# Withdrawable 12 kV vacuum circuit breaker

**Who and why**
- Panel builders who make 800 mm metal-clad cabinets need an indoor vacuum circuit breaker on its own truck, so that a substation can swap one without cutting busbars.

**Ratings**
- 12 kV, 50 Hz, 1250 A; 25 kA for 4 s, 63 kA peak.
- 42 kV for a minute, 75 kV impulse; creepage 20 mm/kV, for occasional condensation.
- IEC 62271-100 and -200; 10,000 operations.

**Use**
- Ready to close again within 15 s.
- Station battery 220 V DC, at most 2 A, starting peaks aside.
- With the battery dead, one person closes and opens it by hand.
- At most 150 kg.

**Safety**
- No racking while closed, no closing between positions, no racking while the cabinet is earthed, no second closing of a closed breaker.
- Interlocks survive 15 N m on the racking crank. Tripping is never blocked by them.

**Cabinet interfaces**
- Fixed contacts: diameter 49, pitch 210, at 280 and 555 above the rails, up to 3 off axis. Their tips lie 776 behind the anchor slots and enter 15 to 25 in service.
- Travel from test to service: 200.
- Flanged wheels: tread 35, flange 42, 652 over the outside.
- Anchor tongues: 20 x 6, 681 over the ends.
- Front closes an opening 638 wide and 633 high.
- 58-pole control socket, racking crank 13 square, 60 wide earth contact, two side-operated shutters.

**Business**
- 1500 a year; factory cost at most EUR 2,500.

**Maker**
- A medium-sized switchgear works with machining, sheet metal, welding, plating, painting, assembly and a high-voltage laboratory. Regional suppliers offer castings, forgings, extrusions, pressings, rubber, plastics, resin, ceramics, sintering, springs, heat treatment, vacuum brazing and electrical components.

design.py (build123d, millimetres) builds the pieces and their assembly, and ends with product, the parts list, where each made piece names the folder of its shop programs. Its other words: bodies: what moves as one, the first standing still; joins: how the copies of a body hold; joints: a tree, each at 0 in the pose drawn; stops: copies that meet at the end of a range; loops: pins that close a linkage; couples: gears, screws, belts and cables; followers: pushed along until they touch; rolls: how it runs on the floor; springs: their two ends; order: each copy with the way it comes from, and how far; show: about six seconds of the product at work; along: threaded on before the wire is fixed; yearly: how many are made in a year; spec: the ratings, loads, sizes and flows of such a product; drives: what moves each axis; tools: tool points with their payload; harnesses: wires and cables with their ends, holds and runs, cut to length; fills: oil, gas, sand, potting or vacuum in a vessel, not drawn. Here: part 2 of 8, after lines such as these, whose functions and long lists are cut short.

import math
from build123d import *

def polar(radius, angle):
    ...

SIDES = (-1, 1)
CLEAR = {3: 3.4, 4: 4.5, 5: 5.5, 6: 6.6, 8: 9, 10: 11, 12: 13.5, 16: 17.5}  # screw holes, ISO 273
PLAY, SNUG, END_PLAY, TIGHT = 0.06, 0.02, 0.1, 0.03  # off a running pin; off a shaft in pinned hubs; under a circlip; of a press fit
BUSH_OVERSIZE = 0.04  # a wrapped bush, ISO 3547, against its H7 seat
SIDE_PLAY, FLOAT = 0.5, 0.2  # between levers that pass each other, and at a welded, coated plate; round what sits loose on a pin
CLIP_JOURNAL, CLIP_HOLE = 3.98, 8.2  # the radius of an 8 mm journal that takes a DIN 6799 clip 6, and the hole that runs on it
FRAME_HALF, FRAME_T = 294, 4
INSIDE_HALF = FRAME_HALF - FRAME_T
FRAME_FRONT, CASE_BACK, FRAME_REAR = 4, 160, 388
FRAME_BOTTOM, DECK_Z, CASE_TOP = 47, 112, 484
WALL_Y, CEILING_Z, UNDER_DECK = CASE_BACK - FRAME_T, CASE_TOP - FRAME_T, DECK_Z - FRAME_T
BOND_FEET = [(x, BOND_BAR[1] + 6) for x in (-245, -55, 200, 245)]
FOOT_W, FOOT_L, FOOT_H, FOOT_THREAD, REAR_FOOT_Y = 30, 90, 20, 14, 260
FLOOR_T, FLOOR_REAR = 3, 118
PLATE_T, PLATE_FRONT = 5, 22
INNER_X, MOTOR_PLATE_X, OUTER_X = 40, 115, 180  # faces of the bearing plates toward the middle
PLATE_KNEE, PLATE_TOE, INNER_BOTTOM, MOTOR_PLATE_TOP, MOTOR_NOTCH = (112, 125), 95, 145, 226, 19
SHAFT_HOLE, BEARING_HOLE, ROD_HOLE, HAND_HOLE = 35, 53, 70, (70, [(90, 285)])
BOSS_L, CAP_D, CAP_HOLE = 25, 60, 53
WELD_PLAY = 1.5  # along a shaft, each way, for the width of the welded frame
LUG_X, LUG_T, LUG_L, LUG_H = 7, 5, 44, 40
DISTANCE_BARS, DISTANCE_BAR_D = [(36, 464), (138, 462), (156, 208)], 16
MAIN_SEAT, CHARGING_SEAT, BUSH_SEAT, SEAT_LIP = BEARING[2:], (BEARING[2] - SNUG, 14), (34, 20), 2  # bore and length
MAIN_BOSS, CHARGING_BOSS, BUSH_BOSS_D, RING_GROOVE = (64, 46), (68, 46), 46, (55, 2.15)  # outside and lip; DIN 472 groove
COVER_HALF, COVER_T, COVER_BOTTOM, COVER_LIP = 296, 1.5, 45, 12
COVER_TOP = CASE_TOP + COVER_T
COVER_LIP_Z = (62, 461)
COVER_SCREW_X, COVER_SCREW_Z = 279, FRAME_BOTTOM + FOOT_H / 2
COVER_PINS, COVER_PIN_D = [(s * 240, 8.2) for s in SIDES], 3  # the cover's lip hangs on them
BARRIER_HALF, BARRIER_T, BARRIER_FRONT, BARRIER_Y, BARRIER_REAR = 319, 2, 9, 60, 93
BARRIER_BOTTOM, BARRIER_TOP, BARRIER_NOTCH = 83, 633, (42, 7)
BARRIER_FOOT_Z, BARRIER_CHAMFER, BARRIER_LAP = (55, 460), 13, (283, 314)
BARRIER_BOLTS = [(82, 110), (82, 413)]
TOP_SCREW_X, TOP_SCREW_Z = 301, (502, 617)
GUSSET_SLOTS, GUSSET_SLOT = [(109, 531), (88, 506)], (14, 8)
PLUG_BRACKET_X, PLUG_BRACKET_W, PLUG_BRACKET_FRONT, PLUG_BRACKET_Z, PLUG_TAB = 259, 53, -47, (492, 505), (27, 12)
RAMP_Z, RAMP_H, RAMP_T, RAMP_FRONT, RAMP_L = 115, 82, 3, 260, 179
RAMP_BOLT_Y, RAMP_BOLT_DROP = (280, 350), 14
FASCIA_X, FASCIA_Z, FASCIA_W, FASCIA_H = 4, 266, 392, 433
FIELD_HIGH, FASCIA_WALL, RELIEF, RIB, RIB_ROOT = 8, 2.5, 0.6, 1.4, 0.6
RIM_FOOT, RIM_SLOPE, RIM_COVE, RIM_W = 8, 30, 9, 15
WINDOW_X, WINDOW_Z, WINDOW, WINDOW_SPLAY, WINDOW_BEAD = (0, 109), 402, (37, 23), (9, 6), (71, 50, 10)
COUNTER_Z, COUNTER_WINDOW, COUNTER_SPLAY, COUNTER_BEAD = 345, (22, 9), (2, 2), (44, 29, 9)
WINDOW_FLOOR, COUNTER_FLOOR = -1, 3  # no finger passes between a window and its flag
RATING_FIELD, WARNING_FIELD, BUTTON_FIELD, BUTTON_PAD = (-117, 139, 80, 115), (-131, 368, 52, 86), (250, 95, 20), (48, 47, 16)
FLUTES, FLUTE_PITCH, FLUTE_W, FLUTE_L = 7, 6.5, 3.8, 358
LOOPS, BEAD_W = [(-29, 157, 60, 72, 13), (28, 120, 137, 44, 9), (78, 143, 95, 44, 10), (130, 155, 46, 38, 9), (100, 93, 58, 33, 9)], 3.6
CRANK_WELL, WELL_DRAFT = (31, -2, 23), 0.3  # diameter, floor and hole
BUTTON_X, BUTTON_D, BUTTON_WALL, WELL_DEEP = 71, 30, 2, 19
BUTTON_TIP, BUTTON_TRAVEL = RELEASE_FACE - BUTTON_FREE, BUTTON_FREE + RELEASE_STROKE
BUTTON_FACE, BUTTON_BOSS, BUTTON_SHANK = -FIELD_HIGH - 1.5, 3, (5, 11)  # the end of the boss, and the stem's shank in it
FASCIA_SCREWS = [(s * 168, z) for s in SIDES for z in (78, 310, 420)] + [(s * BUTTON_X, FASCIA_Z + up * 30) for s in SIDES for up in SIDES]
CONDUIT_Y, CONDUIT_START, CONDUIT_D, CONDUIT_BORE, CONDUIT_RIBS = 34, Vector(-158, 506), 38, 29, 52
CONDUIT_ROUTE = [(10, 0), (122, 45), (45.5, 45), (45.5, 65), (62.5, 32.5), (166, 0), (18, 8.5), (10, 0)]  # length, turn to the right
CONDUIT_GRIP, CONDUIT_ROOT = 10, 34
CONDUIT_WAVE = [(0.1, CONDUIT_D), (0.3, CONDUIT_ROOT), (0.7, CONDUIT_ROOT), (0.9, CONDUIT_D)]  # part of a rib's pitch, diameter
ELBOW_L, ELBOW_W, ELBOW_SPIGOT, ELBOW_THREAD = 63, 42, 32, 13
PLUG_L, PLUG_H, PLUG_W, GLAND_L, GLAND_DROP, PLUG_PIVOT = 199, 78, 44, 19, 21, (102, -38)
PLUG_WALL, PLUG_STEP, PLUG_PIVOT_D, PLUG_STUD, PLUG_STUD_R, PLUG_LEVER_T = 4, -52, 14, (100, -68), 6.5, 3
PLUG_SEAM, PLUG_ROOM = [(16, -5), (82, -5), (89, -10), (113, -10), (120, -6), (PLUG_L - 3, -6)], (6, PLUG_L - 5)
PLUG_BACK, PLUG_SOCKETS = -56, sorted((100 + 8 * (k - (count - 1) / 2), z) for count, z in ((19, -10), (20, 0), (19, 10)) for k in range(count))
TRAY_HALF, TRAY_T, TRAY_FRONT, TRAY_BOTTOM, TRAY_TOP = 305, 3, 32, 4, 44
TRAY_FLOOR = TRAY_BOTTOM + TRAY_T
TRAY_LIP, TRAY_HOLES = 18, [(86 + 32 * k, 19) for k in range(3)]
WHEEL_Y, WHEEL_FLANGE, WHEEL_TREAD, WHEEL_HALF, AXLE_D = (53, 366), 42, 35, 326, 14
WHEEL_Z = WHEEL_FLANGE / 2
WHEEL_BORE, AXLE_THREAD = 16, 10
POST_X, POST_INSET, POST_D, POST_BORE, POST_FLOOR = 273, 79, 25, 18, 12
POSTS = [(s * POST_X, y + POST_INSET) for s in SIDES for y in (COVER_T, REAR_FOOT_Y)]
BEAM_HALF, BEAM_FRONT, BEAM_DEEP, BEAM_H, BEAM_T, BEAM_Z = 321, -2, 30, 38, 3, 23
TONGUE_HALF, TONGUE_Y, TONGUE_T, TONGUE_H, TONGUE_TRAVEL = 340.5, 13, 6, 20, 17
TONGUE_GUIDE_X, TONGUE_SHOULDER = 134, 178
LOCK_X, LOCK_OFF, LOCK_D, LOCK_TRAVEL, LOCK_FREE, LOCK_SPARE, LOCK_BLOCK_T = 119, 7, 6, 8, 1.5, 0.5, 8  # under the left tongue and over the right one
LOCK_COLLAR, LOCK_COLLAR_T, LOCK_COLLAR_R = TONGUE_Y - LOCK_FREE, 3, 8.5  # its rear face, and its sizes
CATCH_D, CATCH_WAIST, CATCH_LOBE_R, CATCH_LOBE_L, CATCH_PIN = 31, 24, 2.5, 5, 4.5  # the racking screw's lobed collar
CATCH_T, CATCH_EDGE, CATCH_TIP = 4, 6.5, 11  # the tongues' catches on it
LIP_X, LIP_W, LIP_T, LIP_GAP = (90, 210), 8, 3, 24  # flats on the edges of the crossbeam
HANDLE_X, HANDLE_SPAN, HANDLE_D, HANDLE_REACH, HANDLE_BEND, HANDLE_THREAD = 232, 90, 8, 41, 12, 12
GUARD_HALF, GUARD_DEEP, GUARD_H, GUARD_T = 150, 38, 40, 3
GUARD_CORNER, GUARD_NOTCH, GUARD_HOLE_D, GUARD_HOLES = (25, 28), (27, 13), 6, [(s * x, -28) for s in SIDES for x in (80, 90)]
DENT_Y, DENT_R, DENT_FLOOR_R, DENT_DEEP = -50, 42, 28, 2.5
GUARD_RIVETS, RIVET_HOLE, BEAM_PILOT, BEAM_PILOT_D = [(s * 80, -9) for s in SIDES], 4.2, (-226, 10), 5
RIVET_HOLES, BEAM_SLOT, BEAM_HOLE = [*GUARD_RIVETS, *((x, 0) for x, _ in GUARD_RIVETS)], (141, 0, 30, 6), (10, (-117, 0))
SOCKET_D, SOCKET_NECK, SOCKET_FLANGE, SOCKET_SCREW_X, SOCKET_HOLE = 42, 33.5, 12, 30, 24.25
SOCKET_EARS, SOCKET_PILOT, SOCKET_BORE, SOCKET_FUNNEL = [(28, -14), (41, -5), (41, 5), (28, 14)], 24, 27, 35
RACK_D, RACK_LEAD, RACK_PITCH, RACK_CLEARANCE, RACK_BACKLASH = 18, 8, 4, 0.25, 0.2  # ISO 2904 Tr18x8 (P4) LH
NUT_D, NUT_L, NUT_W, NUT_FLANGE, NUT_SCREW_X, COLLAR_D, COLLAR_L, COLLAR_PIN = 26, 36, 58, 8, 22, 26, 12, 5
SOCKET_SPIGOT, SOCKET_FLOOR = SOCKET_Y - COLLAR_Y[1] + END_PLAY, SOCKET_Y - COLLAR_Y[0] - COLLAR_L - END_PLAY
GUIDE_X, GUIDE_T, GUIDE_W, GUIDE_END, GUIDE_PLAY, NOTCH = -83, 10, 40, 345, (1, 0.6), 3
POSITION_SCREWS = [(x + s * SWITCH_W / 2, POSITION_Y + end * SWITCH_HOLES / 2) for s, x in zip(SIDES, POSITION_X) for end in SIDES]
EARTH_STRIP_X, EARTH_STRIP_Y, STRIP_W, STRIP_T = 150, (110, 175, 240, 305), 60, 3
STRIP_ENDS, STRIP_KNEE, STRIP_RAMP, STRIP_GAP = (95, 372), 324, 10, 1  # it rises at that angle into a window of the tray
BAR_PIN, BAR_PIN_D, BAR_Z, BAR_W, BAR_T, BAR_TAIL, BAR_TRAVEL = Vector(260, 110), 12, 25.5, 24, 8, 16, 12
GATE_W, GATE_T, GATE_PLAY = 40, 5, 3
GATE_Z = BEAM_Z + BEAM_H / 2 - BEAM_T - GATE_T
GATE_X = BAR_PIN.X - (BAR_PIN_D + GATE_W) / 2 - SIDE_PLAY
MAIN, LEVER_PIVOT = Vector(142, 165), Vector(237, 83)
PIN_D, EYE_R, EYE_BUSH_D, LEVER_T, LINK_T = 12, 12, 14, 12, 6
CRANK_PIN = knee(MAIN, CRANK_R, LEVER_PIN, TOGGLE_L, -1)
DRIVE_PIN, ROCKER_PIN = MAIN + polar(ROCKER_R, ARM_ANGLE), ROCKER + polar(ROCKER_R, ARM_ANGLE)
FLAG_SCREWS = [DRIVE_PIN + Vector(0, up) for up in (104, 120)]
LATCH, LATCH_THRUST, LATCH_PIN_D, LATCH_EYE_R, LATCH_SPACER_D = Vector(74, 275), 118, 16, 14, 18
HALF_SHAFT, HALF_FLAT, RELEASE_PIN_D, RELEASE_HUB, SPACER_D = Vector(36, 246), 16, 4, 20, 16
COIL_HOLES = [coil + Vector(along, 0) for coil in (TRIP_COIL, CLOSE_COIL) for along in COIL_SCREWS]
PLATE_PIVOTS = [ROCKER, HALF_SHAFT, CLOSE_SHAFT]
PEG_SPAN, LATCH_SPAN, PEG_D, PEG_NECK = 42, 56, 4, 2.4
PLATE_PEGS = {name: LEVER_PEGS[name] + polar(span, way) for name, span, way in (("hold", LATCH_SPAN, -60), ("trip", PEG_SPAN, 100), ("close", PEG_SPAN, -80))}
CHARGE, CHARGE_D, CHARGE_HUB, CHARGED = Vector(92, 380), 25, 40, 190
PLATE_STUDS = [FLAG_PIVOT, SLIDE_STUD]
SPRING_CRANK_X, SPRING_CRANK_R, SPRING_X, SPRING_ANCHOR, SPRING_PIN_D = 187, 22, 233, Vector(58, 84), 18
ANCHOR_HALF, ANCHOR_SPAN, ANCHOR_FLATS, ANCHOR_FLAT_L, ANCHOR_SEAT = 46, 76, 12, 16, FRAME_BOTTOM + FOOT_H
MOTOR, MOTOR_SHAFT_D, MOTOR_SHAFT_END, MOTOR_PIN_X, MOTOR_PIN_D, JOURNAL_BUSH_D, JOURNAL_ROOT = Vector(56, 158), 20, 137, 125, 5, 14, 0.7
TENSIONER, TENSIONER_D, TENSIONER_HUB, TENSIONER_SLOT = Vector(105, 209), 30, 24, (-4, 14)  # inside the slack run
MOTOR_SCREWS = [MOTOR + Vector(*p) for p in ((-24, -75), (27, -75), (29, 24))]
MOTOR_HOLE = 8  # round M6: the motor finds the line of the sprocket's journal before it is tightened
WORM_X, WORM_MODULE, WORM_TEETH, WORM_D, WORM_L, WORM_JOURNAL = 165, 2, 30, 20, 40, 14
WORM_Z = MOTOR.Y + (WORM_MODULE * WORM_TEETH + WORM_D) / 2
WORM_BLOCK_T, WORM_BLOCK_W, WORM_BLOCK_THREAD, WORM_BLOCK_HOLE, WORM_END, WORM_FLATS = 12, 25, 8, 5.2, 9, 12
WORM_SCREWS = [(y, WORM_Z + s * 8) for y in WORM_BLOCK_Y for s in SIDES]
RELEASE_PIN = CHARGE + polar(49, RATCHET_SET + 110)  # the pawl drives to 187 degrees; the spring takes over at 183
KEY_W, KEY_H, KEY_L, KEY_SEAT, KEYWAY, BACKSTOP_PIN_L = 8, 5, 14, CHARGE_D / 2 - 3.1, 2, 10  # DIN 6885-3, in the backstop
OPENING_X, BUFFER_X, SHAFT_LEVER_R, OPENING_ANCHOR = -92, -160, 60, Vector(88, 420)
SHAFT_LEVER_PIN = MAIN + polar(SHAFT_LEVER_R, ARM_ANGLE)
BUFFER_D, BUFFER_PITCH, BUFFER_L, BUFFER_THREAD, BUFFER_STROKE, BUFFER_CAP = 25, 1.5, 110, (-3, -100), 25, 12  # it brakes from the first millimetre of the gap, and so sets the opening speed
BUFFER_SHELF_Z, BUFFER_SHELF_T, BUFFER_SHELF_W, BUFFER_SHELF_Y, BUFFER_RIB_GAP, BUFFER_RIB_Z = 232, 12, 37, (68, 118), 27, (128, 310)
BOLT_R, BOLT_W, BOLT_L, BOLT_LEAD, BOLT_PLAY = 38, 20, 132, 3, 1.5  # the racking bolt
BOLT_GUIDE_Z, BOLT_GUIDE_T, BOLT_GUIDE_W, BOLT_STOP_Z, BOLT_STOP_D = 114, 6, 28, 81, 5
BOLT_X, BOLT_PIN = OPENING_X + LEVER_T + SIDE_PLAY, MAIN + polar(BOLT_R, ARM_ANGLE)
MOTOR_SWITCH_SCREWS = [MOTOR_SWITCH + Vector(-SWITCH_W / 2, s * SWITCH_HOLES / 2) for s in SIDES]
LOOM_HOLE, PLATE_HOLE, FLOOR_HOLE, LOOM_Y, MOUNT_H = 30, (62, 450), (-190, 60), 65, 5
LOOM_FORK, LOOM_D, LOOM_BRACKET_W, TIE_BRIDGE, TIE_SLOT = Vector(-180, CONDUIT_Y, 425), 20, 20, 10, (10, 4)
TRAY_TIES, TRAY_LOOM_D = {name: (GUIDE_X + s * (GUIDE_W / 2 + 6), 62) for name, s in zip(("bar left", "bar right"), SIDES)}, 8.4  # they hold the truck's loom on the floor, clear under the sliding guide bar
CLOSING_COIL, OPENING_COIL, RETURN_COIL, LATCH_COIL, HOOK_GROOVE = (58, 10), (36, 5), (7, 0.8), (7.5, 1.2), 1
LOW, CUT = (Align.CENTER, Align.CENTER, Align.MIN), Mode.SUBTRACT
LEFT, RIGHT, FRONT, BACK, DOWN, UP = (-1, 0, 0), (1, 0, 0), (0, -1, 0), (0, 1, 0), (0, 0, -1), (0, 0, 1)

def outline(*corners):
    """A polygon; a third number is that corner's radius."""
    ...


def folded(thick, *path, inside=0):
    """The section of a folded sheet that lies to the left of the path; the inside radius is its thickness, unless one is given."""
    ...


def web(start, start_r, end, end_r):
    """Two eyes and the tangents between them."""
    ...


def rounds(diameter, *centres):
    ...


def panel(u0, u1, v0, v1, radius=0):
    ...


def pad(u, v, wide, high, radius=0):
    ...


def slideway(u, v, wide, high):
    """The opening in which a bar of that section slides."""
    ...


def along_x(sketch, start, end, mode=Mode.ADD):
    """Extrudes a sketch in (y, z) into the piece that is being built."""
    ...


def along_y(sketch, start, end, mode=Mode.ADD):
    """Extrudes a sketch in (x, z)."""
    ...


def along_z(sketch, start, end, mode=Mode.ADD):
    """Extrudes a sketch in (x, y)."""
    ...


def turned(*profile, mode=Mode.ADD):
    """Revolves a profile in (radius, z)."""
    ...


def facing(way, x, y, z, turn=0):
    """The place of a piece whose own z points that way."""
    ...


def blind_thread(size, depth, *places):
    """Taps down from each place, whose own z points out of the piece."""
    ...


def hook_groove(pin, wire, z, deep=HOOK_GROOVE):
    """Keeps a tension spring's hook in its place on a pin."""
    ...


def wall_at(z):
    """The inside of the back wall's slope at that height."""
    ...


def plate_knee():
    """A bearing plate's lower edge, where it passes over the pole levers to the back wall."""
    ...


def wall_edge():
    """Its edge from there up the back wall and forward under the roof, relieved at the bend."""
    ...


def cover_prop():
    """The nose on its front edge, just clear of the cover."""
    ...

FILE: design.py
def make_inner_plate():
    """One each side of the cam and the latches; both have all the holes."""
    with BuildPart() as plate:
        along_z(outline((PLATE_FRONT, INNER_BOTTOM, 5), (PLATE_KNEE[0] - 12, INNER_BOTTOM, 10), *wall_edge(), *cover_prop()), 0, PLATE_T)
        for diameter, centres in (
            (BEARING_HOLE, [CHARGE]),
            (SHAFT_HOLE, [MAIN]),
            (PIN_D, PLATE_PIVOTS),
            (LATCH_PIN_D, [LATCH]),
            (8, PLATE_STUDS),  # M8
            (CLEAR[4], COIL_HOLES),
            (PEG_D, PLATE_PEGS.values()),
            (4, MOTOR_SWITCH_SCREWS),  # M4
            (18, [DRIVE_PIN, CRANK_PIN]),  # the link pins go in here
            (9, FLAG_SCREWS),
            (LOOM_HOLE, [PLATE_HOLE]),
        ):
            along_z(rounds(diameter, *centres), 0, PLATE_T, CUT)
    return plate.part


def make_distance_bar():
    """Three of them make a cage of the inner plates, which is reamed and bored in line before it goes into the frame."""
    with BuildPart() as bar:
        Cylinder(DISTANCE_BAR_D / 2, 2 * INNER_X)
    return bar.part


def make_outer_plate():
    floor = FRAME_BOTTOM + FLOOR_T
    with BuildPart() as plate:
        along_z(outline((PLATE_FRONT, floor), (PLATE_TOE, floor), *wall_edge(), *cover_prop()), 0, PLATE_T)
        for diameter, centres in ((BEARING_HOLE, [CHARGE]), (SHAFT_HOLE, [MAIN]), (JOURNAL_BUSH_D, [MOTOR]), (PIN_D, [RELEASE_PIN]), (WORM_BLOCK_HOLE, WORM_SCREWS), HAND_HOLE):
            along_z(rounds(diameter, *centres), 0, PLATE_T, CUT)
    return plate.part


def make_motor_plate():
    floor, top, notch = FRAME_BOTTOM + FLOOR_T, MOTOR_PLATE_TOP, MOTOR + Vector(MOTOR_NOTCH, -MOTOR_NOTCH)
    slack, taut = (TENSIONER + Vector(along, 0) for along in TENSIONER_SLOT)
    with BuildPart() as plate:
        along_z(outline((PLATE_FRONT, floor), (PLATE_TOE, floor), *plate_knee(), (wall_at(top), top), (notch.X, top, 5), (notch.X, notch.Y, MOTOR_NOTCH - 1), (PLATE_FRONT, notch.Y, 5)), 0, PLATE_T)
        along_z(rounds(SHAFT_HOLE, MAIN), 0, PLATE_T, CUT)
        along_z(rounds(MOTOR_HOLE, *MOTOR_SCREWS), 0, PLATE_T, CUT)
        along_z(web(slack, CLEAR[8] / 2, taut, CLEAR[8] / 2), 0, PLATE_T, CUT)
    return plate.part


def make_lever_lug():  # a fork in one piece
    top = UNDER_DECK - LEVER_PIVOT.Y
    with BuildPart() as lug:
        along_z(panel(-LUG_L / 2, LUG_L / 2, top - LUG_H, top), -LUG_X - LUG_T, LUG_X + LUG_T)
        along_z(panel(-LUG_L, LUG_L, -LUG_H, top - LUG_T), -LUG_X, LUG_X, CUT)
        Hole(PIN_D / 2)
    return lug.part


def make_main_boss(play=0):  # H7 seat of a 6205, and the groove of its DIN 472 ring
    (outside, lip), seat, groove = (d / 2 for d in MAIN_BOSS), MAIN_SEAT[0] / 2, RING_GROOVE[0] / 2
    ring, mouth, back = SEAT_LIP + MAIN_SEAT[1], BOSS_L - 3, -2 * play
    with BuildPart() as boss:
        turned((lip, back), (outside - 0.5, back), (outside, back + 0.5), (outside, BOSS_L), (groove, BOSS_L), (groove, mouth), (seat + 0.5, mouth), (seat, mouth - 1),
               (seat, ring + RING_GROOVE[1]), (groove, ring + RING_GROOVE[1]), (groove, ring), (seat, ring), (seat, back + SEAT_LIP), (lip, back + SEAT_LIP))
    return boss.part


def make_floating_boss():  # its bearing's outer ring slides between lip and circlip
    return make_main_boss(WELD_PLAY)


def make_charging_boss():  # N7 seat of a 6205 or of the backstop, whose outer ring a radial pin keys
    (outside, lip), seat, deep = (d / 2 for d in CHARGING_BOSS), CHARGING_SEAT[0] / 2, CHARGING_SEAT[1]
    with BuildPart() as boss:
        turned((seat + 0.5, 0), (outside, 0), (outside, deep + SEAT_LIP - 0.5), (outside - 0.5, deep + SEAT_LIP), (lip, deep + SEAT_LIP), (lip, deep), (seat, deep), (seat, 1))
        along_x(rounds(KEY_W, (0, deep / 2)), -outside, 0, CUT)
    return boss.part


def make_tube(outside, bore, length, edge=0):
    with BuildPart() as tube:
        Cylinder(outside / 2, length, align=LOW)
        Hole(bore / 2)
        if edge:
            chamfer(tube.edges().filter_by(GeomType.CIRCLE), edge)
    return tube.part


def make_wrapped_bush(seat, bore, length):
    return make_tube(seat + BUSH_OVERSIZE, bore, length)


def make_bush_boss():
    return make_tube(BUSH_BOSS_D, *BUSH_SEAT, 0.8)


def make_bearing_cap():
    """Its rim is hollow underneath, and the bead snaps in behind the side plate."""
    neck, rim, low = CAP_HOLE / 2, CAP_D / 2, -FRAME_T - 2.5
    with BuildPart() as cap:
        turned((0, 2.6), (rim - 0.3, 2.6, 1.5), (rim, 0), (rim - 1.2, 0), (rim - 2.4, 0.6, 1), (neck, 0.6, 0.6), (neck - 0.05, -FRAME_T), (neck + 0.45, -FRAME_T - 0.6), (neck - 0.5, low), (neck - 1.1, low), (neck - 1.3, 0.6, 0.6), (0, 0.6))
    return cap.part


def anchor_blank():
    with BuildPart() as blank:
        Cylinder(SPRING_PIN_D / 2, 2 * ANCHOR_HALF)
        chamfer(blank.edges().filter_by(GeomType.CIRCLE), 0.5)
        hook_groove(SPRING_PIN_D, CLOSING_COIL[1], 0)
    return blank.part


def make_anchor_bar():
    """It is laid in the hook of the slack closing spring, and two screws draw it down onto sleeves, whose length sets the spring's force."""
    with BuildPart() as bar:
        add(anchor_blank())
        for s in SIDES:
            along_z(rounds(SPRING_PIN_D + 2) - pad(0, 0, 2 * SPRING_PIN_D, ANCHOR_FLATS), s * (ANCHOR_HALF - ANCHOR_FLAT_L), s * ANCHOR_HALF, CUT)
            along_y(rounds(CLEAR[8], (0, s * ANCHOR_SPAN / 2)), -ANCHOR_FLATS, ANCHOR_FLATS, CUT)
    return bar.part


def make_anchor_sleeve():
    return make_tube(SPACER_D, CLEAR[8], SPRING_ANCHOR.Y - ANCHOR_FLATS / 2 - ANCHOR_SEAT)


def make_anchor_block():
    with BuildPart() as block:
        Box(FOOT_H, FOOT_W, FOOT_H - FLOOR_T, align=LOW)
        Hole(4)  # M8
    return block.part


def make_spring_bracket():  # for the opening spring
    reach = WALL_Y - OPENING_ANCHOR.X
    with BuildPart() as bracket:
        along_z(outline((-13, -13, 10), (reach, -5), (reach, 45), (-13, 13, 10)), 0, LEVER_T)
        along_z(rounds(PIN_D), 0, LEVER_T, CUT)
    return bracket.part


def make_bolt_guide():
    """With the floor's slot it takes the crank's thrust on the racking bolt, so that none reaches the main shaft."""
    half, front, rear = BOLT_GUIDE_W / 2, -BOLT_W / 2 - 9, wall_at(BOLT_GUIDE_Z + BOLT_GUIDE_T) - BOLT_PIN.X
    with BuildPart() as guide:
        along_z(outline((-half, front, 4), (half, front, 4), (half, rear), (-half, rear)), 0, BOLT_GUIDE_T)
        along_z(pad(0, 0, LEVER_T + BOLT_PLAY, BOLT_W + SIDE_PLAY), 0, BOLT_GUIDE_T, CUT)
    return guide.part


def make_buffer_shelf():
    half, (front, rear) = BUFFER_SHELF_W / 2, (y - SHAFT_LEVER_PIN.X for y in BUFFER_SHELF_Y)
    with BuildPart() as shelf:
        along_z(outline((-half, front, 4), (half, front, 4), (half, rear), (-half, rear)), 0, BUFFER_SHELF_T)
        along_z(rounds(BUFFER_D), 0, BUFFER_SHELF_T, CUT)  # M25 x 1.5
    return shelf.part


def make_buffer_rib():
    """Two of them carry the shelf, and lead the buffer's blow to the two folds of the back wall."""
    (front, rear), (low, high), seat = BUFFER_SHELF_Y, BUFFER_RIB_Z, BUFFER_SHELF_Z
    with BuildPart() as rib:
        along_z(outline((front + 4, seat), (front + 4, seat - 10, 3), (MAIN.X + 25, MAIN.Y + 23, 20), (wall_at(low) - 12, low, 3), (wall_at(low), low), *wall_edge()[2:5],
                        (WALL_Y, high), (WALL_Y - 8, high, 3), (rear, seat + BUFFER_SHELF_T), (rear, seat)), 0, PLATE_T)
    return rib.part


def make_loom_bracket():
    """Hangs from the roof; the plug's loom is tied to the bridge under its slot, so that no pull reaches the terminals."""
    half, low, high = LOOM_BRACKET_W / 2, -TIE_BRIDGE / 2, CEILING_Z - LOOM_FORK.Z
    with BuildPart() as bracket:
        with BuildSketch():
            add(outline((-half, low, 4), (half, low, 4), (half, high), (-half, high)))
            with Locations((0, (TIE_BRIDGE + TIE_SLOT[1]) / 2)):
                SlotOverall(*TIE_SLOT, mode=CUT)
        extrude(amount=FLOOR_T)
    return bracket.part


# ---------------------------------------------------------------- cover, fascia and barriers


def make_front_cover():
    bend = 2 * COVER_T
    with BuildPart() as cover:
        along_x(folded(COVER_T, (COVER_LIP, COVER_TOP), (0, COVER_TOP), (0, COVER_BOTTOM)), bend - COVER_HALF, COVER_HALF - bend)
        along_z(folded(COVER_T, (-COVER_HALF, COVER_LIP), (-COVER_HALF, 0), (COVER_HALF, 0), (COVER_HALF, COVER_LIP)), *COVER_LIP_Z)
        along_y(rounds(CLEAR[5], *[(s * COVER_SCREW_X, COVER_SCREW_Z) for s in SIDES]), 0, COVER_T, CUT)
        along_z(rounds(COVER_PIN_D + 0.4, *COVER_PINS), CASE_TOP, COVER_TOP, CUT)
        for opening in (
            *(pad(x, WINDOW_Z, 54, 40, 3) for x in WINDOW_X),
            pad(0, COUNTER_Z, 42, 34, 3),
            rounds(40, (-BUTTON_X, FASCIA_Z), (BUTTON_X, FASCIA_Z), (WORM_X - FASCIA_X, WORM_Z)),
            rounds(CLEAR[3], *FASCIA_SCREWS),
        ):
            along_y(Pos(FASCIA_X, 0) * opening, 0, COVER_T, CUT)
    return cover.part


def flared(low, low_z, high, high_z, mode=Mode.ADD):
    """A straight loft between two outlines."""
    loft([(Pos(0, 0, low_z) * low).face(), (Pos(0, 0, high_z) * high).face()], ruled=True, mode=mode)


def relief(figure, level, high):
    """A figure that stands that high on a face, or lies that deep in it, with flanks at 45 degrees."""
    with BuildPart() as part:
        extrude(Plane.XY.offset(level) * figure, high, both=True)
        chamfer(part.edges().group_by(Axis.Z)[-1 if high > 0 else 0], abs(high))
    return part.part


def fascia_dome(inset):
    """The raised field on its coved rim, that far inside the surface."""
    low, foot = FASCIA_WALL - inset, RIM_FOOT + inset * math.tan(math.radians(RIM_SLOPE))
    with BuildPart() as dome:
        along_z(pad(0, FASCIA_Z, FASCIA_W, FASCIA_H, 7), low - FASCIA_WALL, low)
        extrude(Plane.XY.offset(low) * pad(0, FASCIA_Z, FASCIA_W - 2 * foot, FASCIA_H - 2 * foot, 5), FIELD_HIGH - FASCIA_WALL + (0 if inset else RELIEF), taper=RIM_SLOPE)
        fillet(dome.faces().filter_by_position(Axis.Z, low - 0.01, low + 0.01)[0].inner_wires()[0].edges(), RIM_COVE)
        if inset:
            fillet(dome.edges().group_by(Axis.Z)[-1], inset / 2)
    return dome.part


def reveal(size, splay, floor, wall):
    """The splayed opening of a window, or with a wall the block that it is cut from."""
    top = FIELD_HIGH - wall
    halves = []
    for side, more in zip(size, splay):
        low, high = side / 2 + wall, side / 2 + wall + more * (top - floor) / (FIELD_HIGH - floor)
        half = [(low, floor), *([(high, top, wall / 2), (high + 1, top), (high + 1, top + 1)] if wall else [(high, top)])]
        halves.append(outline(*half, *[(-u, *rest) for u, *rest in half[::-1]]))
    with BuildPart() as block:
        along_y(halves[0], -FASCIA_H, FASCIA_H)
        along_x(halves[1], -FASCIA_W, FASCIA_W, Mode.INTERSECT)
    return block.part


def fascia_boss(radius, end, draft):
    back = FIELD_HIGH - FASCIA_WALL
    with BuildPart() as boss:
        turned((0, end), (radius - draft, end), (radius, back, RIB_ROOT), (radius + 1, back), (radius + 1, back + 1), (0, back + 1))
    return boss.part


def fascia_well(diameter, floor, hole):
    with BuildPart() as well:
        turned((0, floor - FASCIA_WALL), (hole / 2, floor - FASCIA_WALL), (hole / 2, floor), (diameter / 2, floor, RIB_ROOT), (diameter / 2 + WELL_DRAFT, FIELD_HIGH), (0, FIELD_HIGH))
    return well.part


def make_fascia():
    """Lies on z = 0 with its face up; its y is the product's z."""
    buttons = [(s * BUTTON_X, FASCIA_Z) for s in SIDES]
    beads = [*((x, WINDOW_Z, *WINDOW_BEAD) for x in WINDOW_X), (0, COUNTER_Z, *COUNTER_BEAD), *LOOPS]
    windows = [*(((x, WINDOW_Z), WINDOW, WINDOW_SPLAY, WINDOW_FLOOR) for x in WINDOW_X), ((0, COUNTER_Z), COUNTER_WINDOW, COUNTER_SPLAY, COUNTER_FLOOR)]
    wells = [*((at, BUTTON_D + 0.4, FASCIA_WALL - WELL_DEEP, CLIP_HOLE) for at in buttons), ((WORM_X - FASCIA_X, WORM_Z), *CRANK_WELL)]
    with BuildPart() as fascia:
        add(fascia_dome(0))
        add(fascia_dome(FASCIA_WALL), mode=CUT)
        add(relief(pad(0, FASCIA_Z, FASCIA_W - 2 * RIM_W, FASCIA_H - 2 * RIM_W), FIELD_HIGH + RELIEF, -RELIEF), mode=CUT)
        # windows, wells and screw bosses
        add([Pos(at) * reveal(*window, FASCIA_WALL) for at, *window in windows])
        add([Pos(at) * fascia_boss(diameter / 2 + WELL_DRAFT + RIB, floor - FASCIA_WALL, WELL_DRAFT) for at, diameter, floor, _ in wells])
        with Locations(*FASCIA_SCREWS):
            add(fascia_boss(2.9, 0, 0.1))
        # fields for the rating plate, the warning label and the buttons, with flutes to both sides
        flutes = [pad(0, FASCIA_Z + FLUTE_PITCH * (k - FLUTES // 2), FLUTE_L, FLUTE_W) for k in range(FLUTES)]
        add([relief(figure, FIELD_HIGH, -RELIEF) for figure in (pad(*RATING_FIELD), pad(*WARNING_FIELD), pad(0, FASCIA_Z, *BUTTON_FIELD), *flutes)], mode=CUT)
        add([relief(pad(*at, *BUTTON_PAD), FIELD_HIGH - RELIEF, RELIEF) for at in buttons])
        add([*(Pos(at) * reveal(*window, 0) for at, *window in windows), *(Pos(at) * fascia_well(*well) for at, *well in wells)], mode=CUT)
        along_z(rounds(2.3, *FASCIA_SCREWS), 0, FIELD_HIGH - 0.7 * FASCIA_WALL, CUT)
        # beads round the windows, and the linked loops
        add([relief(pad(x, z, wide, high, radius) - pad(x, z, wide - 2 * BEAD_W, high - 2 * BEAD_W, radius - BEAD_W), FIELD_HIGH, RELIEF) for x, z, wide, high, radius in beads])
    return fascia.part


def make_button():
    """z = 0 is the cover's face, and the boss for the stem points up."""
    skirt, radius, under, boss = WELL_DEEP - FASCIA_WALL - BUTTON_TRAVEL, BUTTON_D / 2, BUTTON_FACE + BUTTON_WALL, BUTTON_SHANK[0] / 2 + RIB
    with BuildPart() as button:
        turned((0, BUTTON_FACE), (radius - 0.3, BUTTON_FACE, 2), (radius, skirt, RIB_ROOT), (radius - 1.6, skirt), (radius - 2, under, RIB_ROOT), (boss + 0.15, under, RIB_ROOT), (boss, BUTTON_BOSS), (0, BUTTON_BOSS))
        add(make_button_stem(), mode=CUT)
    return button.part


def make_button_stem():  # the button is moulded onto its knurled shank
    radius, end = BUTTON_SHANK[0] / 2, BUTTON_BOSS - BUTTON_SHANK[1]
    with BuildPart() as stem:
        turned((0, end), (radius - 0.5, end), (radius, end + 0.5), (radius, BUTTON_BOSS), (CLIP_JOURNAL, BUTTON_BOSS), *clip_end(WELL_DEEP)[:4], (CLIP_JOURNAL, BUTTON_TIP, 1.5), (0, BUTTON_TIP))
    return stem.part


def make_right_barrier():
    web_y, flange_x, foot_x = BARRIER_Y - BARRIER_T, BARRIER_HALF - BARRIER_T, FRAME_HALF + BARRIER_T
    (low, high), (notch_y, notch) = BARRIER_FOOT_Z, BARRIER_NOTCH
    with BuildPart() as barrier:
        along_z(folded(BARRIER_T, (BARRIER_HALF, BARRIER_FRONT), (BARRIER_HALF, BARRIER_Y), (foot_x, BARRIER_Y), (foot_x, BARRIER_REAR)), low, BARRIER_TOP)
        along_y(panel(flange_x - BARRIER_T, BARRIER_HALF, 0, BARRIER_BOTTOM), 0, BARRIER_Y, CUT)
        along_x(outline((0, BARRIER_TOP - notch), (notch_y, BARRIER_TOP - notch), (notch_y + notch, BARRIER_TOP), (0, BARRIER_TOP)), flange_x, BARRIER_HALF, CUT)
        along_x(outline((BARRIER_REAR - BARRIER_CHAMFER, low), (BARRIER_REAR, low), (BARRIER_REAR, low + BARRIER_CHAMFER)), FRAME_HALF, flange_x, CUT)
        along_y(panel(FRAME_HALF, foot_x + BARRIER_T + 1, high, BARRIER_TOP), 0, BARRIER_REAR, CUT)
        along_y(panel(BARRIER_LAP[0], TOP_SCREW_X, COVER_TOP, BARRIER_TOP), web_y, BARRIER_Y)  # laps the top barrier
        along_y(rounds(CLEAR[6], *[(TOP_SCREW_X, z) for z in TOP_SCREW_Z]), web_y, BARRIER_Y, CUT)
        along_x(rounds(CLEAR[6], *BARRIER_BOLTS), FRAME_HALF, flange_x, CUT)
    return barrier.part


def make_left_barrier():
    right = make_right_barrier()
    with BuildPart() as barrier:
        mirror(right, Plane.YZ)
    return barrier.part


def make_top_barrier():
    with BuildPart() as barrier:
        along_x(folded(BARRIER_T, (BARRIER_REAR, BARRIER_TOP), (BARRIER_Y, BARRIER_TOP), (BARRIER_Y, CASE_TOP)), -INSIDE_HALF, INSIDE_HALF)
        along_y(panel(-BARRIER_LAP[1], BARRIER_LAP[1], CASE_TOP, BARRIER_TOP - 5), BARRIER_Y, BARRIER_Y + BARRIER_T)
        along_y(rounds(CLEAR[6], *[(s * TOP_SCREW_X, z) for s in SIDES for z in TOP_SCREW_Z]), BARRIER_Y, BARRIER_Y + BARRIER_T, CUT)
    return barrier.part


def make_gusset():
    front = BARRIER_Y + BARRIER_T
    with BuildPart() as gusset:
        along_z(outline((front, CASE_TOP), (WALL_Y, CASE_TOP), (BARRIER_REAR, BARRIER_TOP, 2), (front, BARRIER_TOP)), 0, BARRIER_T)
        with BuildSketch():
            with Locations(*GUSSET_SLOTS):
                SlotOverall(*GUSSET_SLOT)
        extrude(amount=BARRIER_T, mode=CUT)
    return gusset.part


def make_plug_bracket():
    """Its tab works the cabinet's lock of the secondary plug."""
    x, t, seat, front, top = PLUG_BRACKET_X, BARRIER_T, BARRIER_Y - BARRIER_T, PLUG_BRACKET_FRONT, BARRIER_TOP + 1
    (foot, low), (tab_w, tab_h), gap, corner = PLUG_BRACKET_Z, PLUG_TAB, 2 * t + 1, 21
    near, far, tab = front + gap, seat - gap - t, x + 3 * t
    with BuildPart() as bracket:
        along_z(folded(t, (x + PLUG_BRACKET_W, seat), (x, seat), (x, near)), foot, top - gap)
        along_x(outline((front, foot), (seat - gap, foot), (seat - gap, low), (front + corner, low), (front, low + corner)), x, x + t, CUT)
        along_y(folded(t, (tab + 1, top), (x, top), (x, top - gap - t)), near, far)
        along_z(outline((tab, near), (tab + tab_w, near), (tab + tab_w, near + 10), (tab, far)), top - t, top)
        along_x(folded(t, (front, top + tab_h), (front, top - t), (near + 1, top - t)), tab, tab + tab_w)
        chamfer(bracket.edges().filter_by(Axis.Y).group_by(Axis.Z)[-1], 5)
        along_y(rounds(CLEAR[6], *[(TOP_SCREW_X, z) for z in TOP_SCREW_Z]), seat - t, seat, CUT)
    return bracket.part


def make_shutter_ramp():
    """Lifts the cabinet's shutters; turned over, it serves on the left. x = 0 lies on the side plate."""
    half, reach, t = RAMP_H / 2, BARRIER_HALF - FRAME_HALF, RAMP_T
    with BuildPart() as ramp:
        along_y(folded(t, (reach, half), (0, half), (0, -half), (reach, -half)), 0, RAMP_L)
        for s in SIDES:
            along_x(folded(t, *[(RAMP_L - 4, s * (half - t)), (RAMP_L + 2 * t, s * (half - t)), (RAMP_L + 2 * t, s * (half + 14))][::s]), 3 * t, reach)
        along_x(rounds(CLEAR[6], *[(y - RAMP_FRONT, s * RAMP_BOLT_DROP) for y in RAMP_BOLT_Y for s in SIDES]), 0, t, CUT)
        along_x(rounds(10, (RAMP_L - 25, 0)), 0, t, CUT)
    return ramp.part


# ---------------------------------------------------------------- secondary plug set, bought


def conduit_at(run):
    """Point (x, z) and heading at that length from the conduit's end in the elbow."""
    point, heading = CONDUIT_START + Vector(CONDUIT_GRIP, 0), 180
    for length, turn in CONDUIT_ROUTE:
        step = min(max(run, 0), length)
        bend = turn * step / length
        chord = 2 * length / math.radians(turn) * math.sin(math.radians(bend / 2)) if turn else step
        point, heading, run = point + polar(chord, heading - bend / 2), heading - bend, run - length
    return point, heading


CONDUIT_L = sum(length for length, _ in CONDUIT_ROUTE)


def plug_place():
    mouth, heading = conduit_at(CONDUIT_L - CONDUIT_GRIP)
    return facing(FRONT, mouth.X, CONDUIT_Y, mouth.Y, heading) * Pos(GLAND_L, GLAND_DROP)


def make_conduit():
    pitch = (CONDUIT_L - 2 * CONDUIT_GRIP) / CONDUIT_RIBS

    def ring(run, diameter):
        point, heading = conduit_at(run)
        return Face(Wire.make_circle(diameter / 2, Plane(point, x_dir=UP, z_dir=polar(1, heading))))

    waves = [ring(CONDUIT_GRIP + (k + part) * pitch, diameter) for k in range(CONDUIT_RIBS) for part, diameter in CONDUIT_WAVE]
    with BuildPart() as conduit:
        loft([ring(0, CONDUIT_D), *waves, ring(CONDUIT_L, CONDUIT_D)], ruled=True, clean=False)
        loft([ring(CONDUIT_L * k / CONDUIT_RIBS, CONDUIT_BORE) for k in range(CONDUIT_RIBS + 1)], ruled=True, clean=False, mode=CUT)
    return conduit.part


def make_conduit_elbow():
    """Stands on z = 0 about its M32 spigot; the conduit comes from -x."""
    half, axis, mouth = ELBOW_W / 2, CONDUIT_START.Y - CASE_TOP, ELBOW_W / 2 - ELBOW_L
    clip = [relief(figure, half, -RELIEF) for figure in (pad(mouth + 11, 13, 12, 22) - pad(mouth + 11, 12, 8, 20), pad(mouth + 22, 13, 2, 28))]
    with BuildPart() as elbow:
        along_y(outline((mouth, 0), (half, 0), (half, axis + half, 20), (mouth, axis + half)), -half, half)
        fillet([e for e in elbow.edges() if abs(e.center().Y) > half - 1 and e.center().Z > 1 and e.center().X > mouth + 1], 15)
        along_z(rounds(ELBOW_SPIGOT), -ELBOW_THREAD, 0)
        along_z(rounds(25), -ELBOW_THREAD, axis, CUT)
        along_x(rounds(CONDUIT_D, (0, axis)), mouth, mouth + CONDUIT_GRIP, CUT)
        along_x(rounds(CONDUIT_BORE, (0, axis)), mouth, 13, CUT)
        add([Plane.XZ * groove for groove in clip], mode=CUT)
    return elbow.part


def make_plug_hood():
    """The origin is the top corner at the gland; the mouth faces -y."""
    half, gland = PLUG_W / 2, GLAND_DROP - 0.5
    pivot_end = half + PLUG_LEVER_T + 0.7
    with BuildPart() as hood:
        along_y(panel(2, PLUG_L - 0.5, 1 - half, half - 1, 3), -PLUG_H, 0)
        along_x(outline((-0.5, -gland, 3), (-0.5, gland, 3), (-0.5 - 2 * gland, gland, 18), (-0.5 - 2 * gland, -gland, 18)), -GLAND_L, 5)
        split(bisect_by=Plane.XY)
        add([relief(figure, half - 1, 1) for figure in (panel(5, PLUG_L - 3.5, -PLUG_H, PLUG_STEP), outline(*PLUG_SEAM, (PLUG_SEAM[-1][0], 0), (PLUG_SEAM[0][0], 0)))])  # skirt and lid
        add(relief(pad(-GLAND_L / 2, -13, 12, 18), gland, -RELIEF), mode=CUT)  # the clip
        along_z(pad(-GLAND_L / 2, -19, 10, 4), gland - 1.2, half, CUT)
        along_z(rounds(PLUG_PIVOT_D - 0.2, PLUG_PIVOT), 0, pivot_end - 1)
        add(relief(rounds(PLUG_PIVOT_D - 0.2, PLUG_PIVOT) - rounds(PLUG_PIVOT_D / 2 - 1, PLUG_PIVOT), pivot_end - 1, 1))
        mirror(about=Plane.XY)
        along_z(panel(*PLUG_ROOM, -PLUG_H, -3), PLUG_WALL - half, half - PLUG_WALL, CUT)
        along_x(rounds(CONDUIT_D, (-GLAND_DROP, 0)), -GLAND_L, CONDUIT_GRIP - GLAND_L, CUT)
        along_x(rounds(CONDUIT_BORE, (-GLAND_DROP, 0)), -GLAND_L, PLUG_ROOM[0] + 1, CUT)
        along_z(web(PLUG_STUD, PLUG_STUD_R, (PLUG_STUD[0], -PLUG_H), PLUG_STUD_R), -half, half, CUT)  # for the socket's studs
    return hood.part


def make_plug_insert():  # 58 sockets
    half, face = PLUG_W / 2 - PLUG_WALL, PLUG_WALL - PLUG_H
    with BuildPart() as insert:
        along_z(panel(*PLUG_ROOM, face, PLUG_BACK), -half, half)
        along_y(rounds(4, *PLUG_SOCKETS), face, face + 14, CUT)
    return insert.part

def make_plug_lever():
    inside = PLUG_W / 2 + 0.2
    outside = inside + PLUG_LEVER_T
    with BuildPart() as lever:
        along_z(outline((65, -36, 14), (153, -2.5, 4), (157, 13.5, 9), (196, 17, 2), (196, 2, 8), (135, -47, 16), (136, -80, 24), (112, -96, 30), (84, -95, 26), (67, -73.5, 1.5),
                        (84, -77.5, 30), (108, -76, PLUG_STUD_R), (107, -61.5, PLUG_STUD_R), (88, -64.5, 20), (69, -59, 14)), -outside, outside)
        along_z(rounds(PLUG_PIVOT_D, PLUG_PIVOT), -outside, outside, CUT)
        fillet(lever.edges().filter_by(Plane.XY), 1.2)
        along_z(outline((50, -100), (210, -100), (210, 13), (169, 10), (160, 0), (50, 0)), -inside, inside, CUT)
    return lever.part


# ---------------------------------------------------------------- truck


def make_tray():
    lip, bend, room = TRAY_HALF - TRAY_LIP, 2 * TRAY_T, TRAY_HALF - TRAY_T - 1
    wall_half = lip - bend
    with BuildPart() as tray:
        along_y(folded(TRAY_T, (-lip, TRAY_TOP), (-TRAY_HALF, TRAY_TOP), (-TRAY_HALF, TRAY_BOTTOM), (TRAY_HALF, TRAY_BOTTOM), (TRAY_HALF, TRAY_TOP), (lip, TRAY_TOP)), TRAY_FRONT, FRAME_REAR)
        for y in (TRAY_FRONT, FRAME_REAR):  # bend reliefs
            along_z(pad(0, y, 2 * (wall_half + TRAY_T), 16), TRAY_BOTTOM, TRAY_FLOOR, CUT)
        along_x(folded(TRAY_T, (TRAY_FRONT, TRAY_TOP), (TRAY_FRONT, TRAY_BOTTOM), (FRAME_REAR, TRAY_BOTTOM), (FRAME_REAR, TRAY_TOP)), -wall_half, wall_half)
        for y in (TRAY_FRONT, FRAME_REAR - TRAY_T):  # ears shut the corners
            along_y(panel(-room, room, TRAY_FLOOR + bend, TRAY_TOP - bend), y, y + TRAY_T)
        along_x(rounds(AXLE_THREAD + 0.2, *[(y, WHEEL_Z) for y in WHEEL_Y]), -TRAY_HALF, TRAY_HALF, CUT)
        along_x(rounds(CLEAR[5], *TRAY_HOLES), -TRAY_HALF, TRAY_HALF, CUT)
        along_x(slideway(BAR_PIN.Y, BAR_Z + BAR_T / 2, BAR_W, BAR_T), 0, TRAY_HALF, CUT)
        arch = web((0, 0), NUT_D / 2 + 0.5, (0, BEAM_Z), NUT_D / 2 + 0.5)  # for the racking nut, right through the bend
        for opening in (arch, rounds(CLEAR[6], *[(s * NUT_SCREW_X, BEAM_Z) for s in SIDES]), pad(GUIDE_X, BEAM_Z, GUIDE_W + GUIDE_PLAY[0], GUIDE_T + GUIDE_PLAY[1]), pad(GATE_X, GATE_Z + GATE_T, GATE_W + GATE_PLAY, 2 * GATE_T + GATE_PLAY)):
            along_y(opening, TRAY_FRONT, TRAY_FRONT + 2 * bend, CUT)
        for opening in (rounds(POST_BORE, *POSTS), rounds(CLEAR[4], *[(EARTH_STRIP_X, y) for y in EARTH_STRIP_Y]), rounds(4, *POSITION_SCREWS), rounds(5, *BOND_FEET)):  # the last are M4 and M5
            along_z(opening, TRAY_BOTTOM, TRAY_FLOOR, CUT)
        for x, y in TRAY_TIES.values():  # bridges for cable ties
            for s in SIDES:
                along_z(pad(x, y + s * (TIE_BRIDGE + TIE_SLOT[1]) / 2, *TIE_SLOT, 1), TRAY_BOTTOM, TRAY_FLOOR, CUT)
        window = STRIP_W / 2 + STRIP_GAP  # for the earth strip's tail
        along_z(panel(EARTH_STRIP_X - window, EARTH_STRIP_X + window, STRIP_KNEE - 2 * STRIP_GAP, STRIP_ENDS[1] + STRIP_GAP, STRIP_GAP), TRAY_BOTTOM, TRAY_FLOOR, CUT)
    return tray.part


def make_truck_post():
    high, radius, bore, hole = FRAME_BOTTOM - TRAY_FLOOR, POST_D / 2, POST_BORE / 2, CLEAR[10] / 2
    with BuildPart() as post:
        turned((bore, 0), (radius, 0), (radius, high - 0.5), (radius - 0.5, high), (hole, high), (hole, high - POST_FLOOR), (bore, high - POST_FLOOR))
    return post.part


def make_wheel():
    """z = 0 is the tray's side."""
    wide, bore, flange, tread = WHEEL_HALF - TRAY_HALF, WHEEL_BORE / 2, WHEEL_FLANGE / 2, WHEEL_TREAD / 2
    with BuildPart() as wheel:
        turned((bore, 1), (bore + 0.5, 0.5), (11, 0.5), (11, 2), (flange, 2, 1), (flange, 6, 1), (tread, 7), (tread, wide - 1.5), (tread - 1.5, wide), (10.5, wide), (10.5, wide - 3.3), (bore, wide - 3.3))
    return wheel.part


def make_axle():
    wide, journal, stud = WHEEL_HALF - TRAY_HALF, (AXLE_D - PLAY) / 2, AXLE_THREAD / 2
    with BuildPart() as axle:
        turned((0, -15), (stud - 1, -15), (stud, -14), (stud, 0), (journal - 0.3, 0), (journal, 0.6), (journal, wide - 3), (10, wide - 3), (10, wide - 0.5), (9.5, wide), (0, wide))
    return axle.part


def beam_openings():
    """Those that the crossbeam shares with the guard."""
    return [rounds(SOCKET_HOLE), rounds(CLEAR[8], *[(s * SOCKET_SCREW_X, 0) for s in SIDES]), rounds(RIVET_HOLE, *RIVET_HOLES), rounds(*BEAM_HOLE), pad(*BEAM_SLOT)]


def make_crossbeam():
    """z = 0 is its middle, y = 0 its face."""
    half = BEAM_H / 2
    with BuildPart() as beam:
        along_x(folded(BEAM_T, (BEAM_DEEP, half), (0, half), (0, -half), (BEAM_DEEP, -half)), -BEAM_HALF, BEAM_HALF)
        with BuildSketch(Plane.XZ):
            with Locations(*[(s * (HANDLE_X + leg * HANDLE_SPAN / 2 - TONGUE_TRAVEL / 2), 0) for s in SIDES for leg in SIDES]):
                SlotOverall(TONGUE_TRAVEL + HANDLE_D, HANDLE_D + 2)
            add([rounds(BEAM_PILOT_D, BEAM_PILOT), *beam_openings()])
        extrude(amount=-BEAM_T, mode=CUT)
    return beam.part


def make_beam_lip():
    """Four of them carry the crank's 4.6 kN on from where the welded guard runs out."""
    with BuildPart() as lip:
        Box(LIP_X[1] - LIP_X[0], LIP_T, LIP_W)
    return lip.part


def make_beam_plate(slot):
    """Welded across the beam; the tongue slides in its slot."""
    half = BEAM_H / 2 - BEAM_T
    with BuildPart() as plate:
        along_z(outline((BEAM_T, -half, 3), (BEAM_DEEP, -half), (BEAM_DEEP, half), (BEAM_T, half, 3)), -TRAY_T / 2, TRAY_T / 2)
        along_z(slideway(TONGUE_Y + TONGUE_T / 2 - BEAM_FRONT, 0, TONGUE_T, slot), -TRAY_T, TRAY_T, CUT)
    return plate.part


def make_beam_end():
    return make_beam_plate(TONGUE_H)


def make_tongue_guide():  # its notch passes the screw catch
    with BuildPart() as guide:
        add(make_beam_plate(TONGUE_T))
        along_z(panel(TONGUE_Y + TONGUE_T - SIDE_PLAY - BEAM_FRONT, BEAM_DEEP, -BEAM_H, FLOAT - CATCH_EDGE), -TRAY_T, TRAY_T, CUT)
    return guide.part


def make_tongue():
    """x = 0 is the middle of the beam; the spring sits on its tail."""
    half, tail, tail_end = TONGUE_H / 2, TONGUE_T / 2, TONGUE_GUIDE_X - 6
    with BuildPart() as tongue:
        along_z(outline((tail_end, -tail), (TONGUE_SHOULDER, -tail), (TONGUE_SHOULDER, -half), (TONGUE_HALF, -half, 4), (TONGUE_HALF, half, 4), (TONGUE_SHOULDER, half), (TONGUE_SHOULDER, tail), (tail_end, tail)), -tail, tail)
        along_z(rounds(CLEAR[5], *[(HANDLE_X + s * HANDLE_SPAN / 2, 0) for s in SIDES]), -tail, tail, CUT)
    return tongue.part


def make_screw_catch():
    """Screwed to the back of a tongue. Unless that is right out, its finger lies on the beam's flange, in the way of the lobes of the racking screw's collar."""
    flange, flat, root, end = FLOAT + BEAM_T - BEAM_H / 2, -CATCH_WAIST / 2 - SIDE_PLAY, CATCH_D / 2 + TONGUE_TRAVEL, HANDLE_X + HANDLE_SPAN / 2 + 8
    lip, step = FLOAT - LIP_GAP / 2, LIP_X[0] - 2  # it goes in between the beam's lips
    with BuildPart() as catch:
        along_z(outline((CATCH_TIP, flange), (step - 8, flange, 3), (step, lip, 3), (end, lip, 3), (end, 8, 3), (TONGUE_SHOULDER + 1, 8, 3), (TONGUE_SHOULDER + 1, -CATCH_EDGE, 1),
                        (root + 5, -CATCH_EDGE, 2), (root, flat, 2), (CATCH_TIP, flat, 1)), -CATCH_T / 2, CATCH_T / 2)
        along_z(rounds(CLEAR[5], *[(HANDLE_X + s * HANDLE_SPAN / 2, 0) for s in SIDES]), -CATCH_T, CATCH_T, CUT)
    return catch.part


def make_lock_pin():
    """Its z is the product's y. When the tray leaves the beam, its collar steps behind the tongue's tail."""
    tip, stem = BEAM_FRONT + BEAM_T + LOCK_SPARE, (LOCK_D - PLAY) / 2
    with BuildPart() as pin:
        turned((0, tip), (stem - 0.5, tip), (stem, tip + 0.5), (stem, LOCK_COLLAR - LOCK_COLLAR_T), (LOCK_COLLAR_R, LOCK_COLLAR - LOCK_COLLAR_T), (LOCK_COLLAR_R, LOCK_COLLAR), (stem, LOCK_COLLAR), (stem, TRAY_FRONT, 1), (0, TRAY_FRONT))
    return pin.part


def make_lock_block():
    with BuildPart() as block:
        along_z(panel(-8, 8, LOCK_OFF + BEAM_T - BEAM_H / 2, 9), 0, LOCK_BLOCK_T)
        Hole(LOCK_D / 2)
    return block.part


def make_handle():
    half = HANDLE_SPAN / 2
    with BuildPart() as handle:
        with BuildLine() as path:
            FilletPolyline((-half, 0), (-half, -HANDLE_REACH), (half, -HANDLE_REACH), (half, 0), radius=HANDLE_BEND)
        sweep(Plane.XZ * rounds(HANDLE_D, (-half, 0)), path.line)
        blind_thread(5, HANDLE_THREAD, *[facing(BACK, s * half, 0, 0) for s in SIDES])
    return handle.part


def guard_pressing(trim=0):
    """As pressed, with that much to trim off its rim. The dent makes room for the crank socket."""
    half, deep = GUARD_H / 2, GUARD_DEEP + trim
    dent = folded(GUARD_T, (0, -half - DENT_DEEP), (DENT_FLOOR_R, -half - DENT_DEEP), (DENT_R, -half), (DENT_R + GUARD_T, -half))
    with BuildPart() as guard:
        along_x(folded(GUARD_T, (-deep, -half), (0, -half), (0, half), (-deep, half)), -GUARD_HALF - trim, GUARD_HALF + trim)
        along_z(rounds(2 * (DENT_R + GUARD_T), (0, DENT_Y)), -half, 0, CUT)
        revolve(Pos(0, DENT_Y) * (Plane.XZ * dent), Axis((0, DENT_Y, 0), UP))
        split(bisect_by=Plane.ZX.offset(-deep))
    return guard.part


def make_drive_guard():
    """The channel in front of the beam, riveted to it and then welded along both bends, so that the two bend as one; y = 0 lies on the beam."""
    (corner_x, corner_y), high = GUARD_CORNER, GUARD_H
    with BuildPart() as guard:
        add(guard_pressing())
        for s in SIDES:
            along_z(outline((s * GUARD_HALF, corner_y - GUARD_DEEP), (s * GUARD_HALF, -GUARD_DEEP), (s * (GUARD_HALF - corner_x), -GUARD_DEEP)), -high, high, CUT)
        along_z(pad(0, -GUARD_DEEP, GUARD_NOTCH[0], 2 * GUARD_NOTCH[1]), -high, high, CUT)  # for the socket's rim
        along_z(rounds(GUARD_HOLE_D, *GUARD_HOLES), -high, high, CUT)
        for opening in beam_openings():
            along_y(opening, -GUARD_T, 0, CUT)
    return guard.part


def socket_casting(stock=0):
    """With that stock on the spigot and on the floor of the funnel."""
    spigot, floor, mouth = SOCKET_SPIGOT - stock, SOCKET_FLOOR + stock, GUARD_DEEP - GUARD_T
    pilot, foot, neck, bore = SOCKET_PILOT / 2 + stock, GUARD_H / 2 - 2 * GUARD_T, SOCKET_NECK / 2, SOCKET_BORE / 2 - stock
    with BuildPart() as socket:
        along_z(outline(*[(s * x, s * y, 3) for s in SIDES for x, y in SOCKET_EARS]), -stock, mouth)
        turned((0, -stock), (2 * SOCKET_D, -stock), (2 * SOCKET_D, SOCKET_FLANGE), (neck, SOCKET_FLANGE, 1.5), (neck, SOCKET_FLANGE + 2), (0, SOCKET_FLANGE + 2), mode=Mode.INTERSECT)
        turned((0, spigot), (pilot - 0.5, spigot), (pilot, spigot + 0.5), (pilot, -stock, stock), (foot, -stock), (foot, 0), (neck, 2.5), (neck, mouth - 12, 1), (SOCKET_D / 2, mouth - 9, 1), (SOCKET_D / 2, mouth, 1), (0, mouth))
        turned((0, spigot), (RACK_D / 2 - stock, spigot), (RACK_D / 2 - stock, floor), (bore, floor, stock), (bore, mouth - 5 - 1.25 * stock), (SOCKET_FUNNEL / 2, mouth), (0, mouth), mode=CUT)
    return socket.part


def make_crank_socket():
    """Bearing of the racking screw and funnel for the crank; z = 0 lies on the guard, and z points at the operator."""
    with BuildPart() as socket:
        add(socket_casting())
        along_z(rounds(CLEAR[8], (-SOCKET_SCREW_X, 0), (SOCKET_SCREW_X, 0)), 0, SOCKET_FLANGE, CUT)
    return socket.part
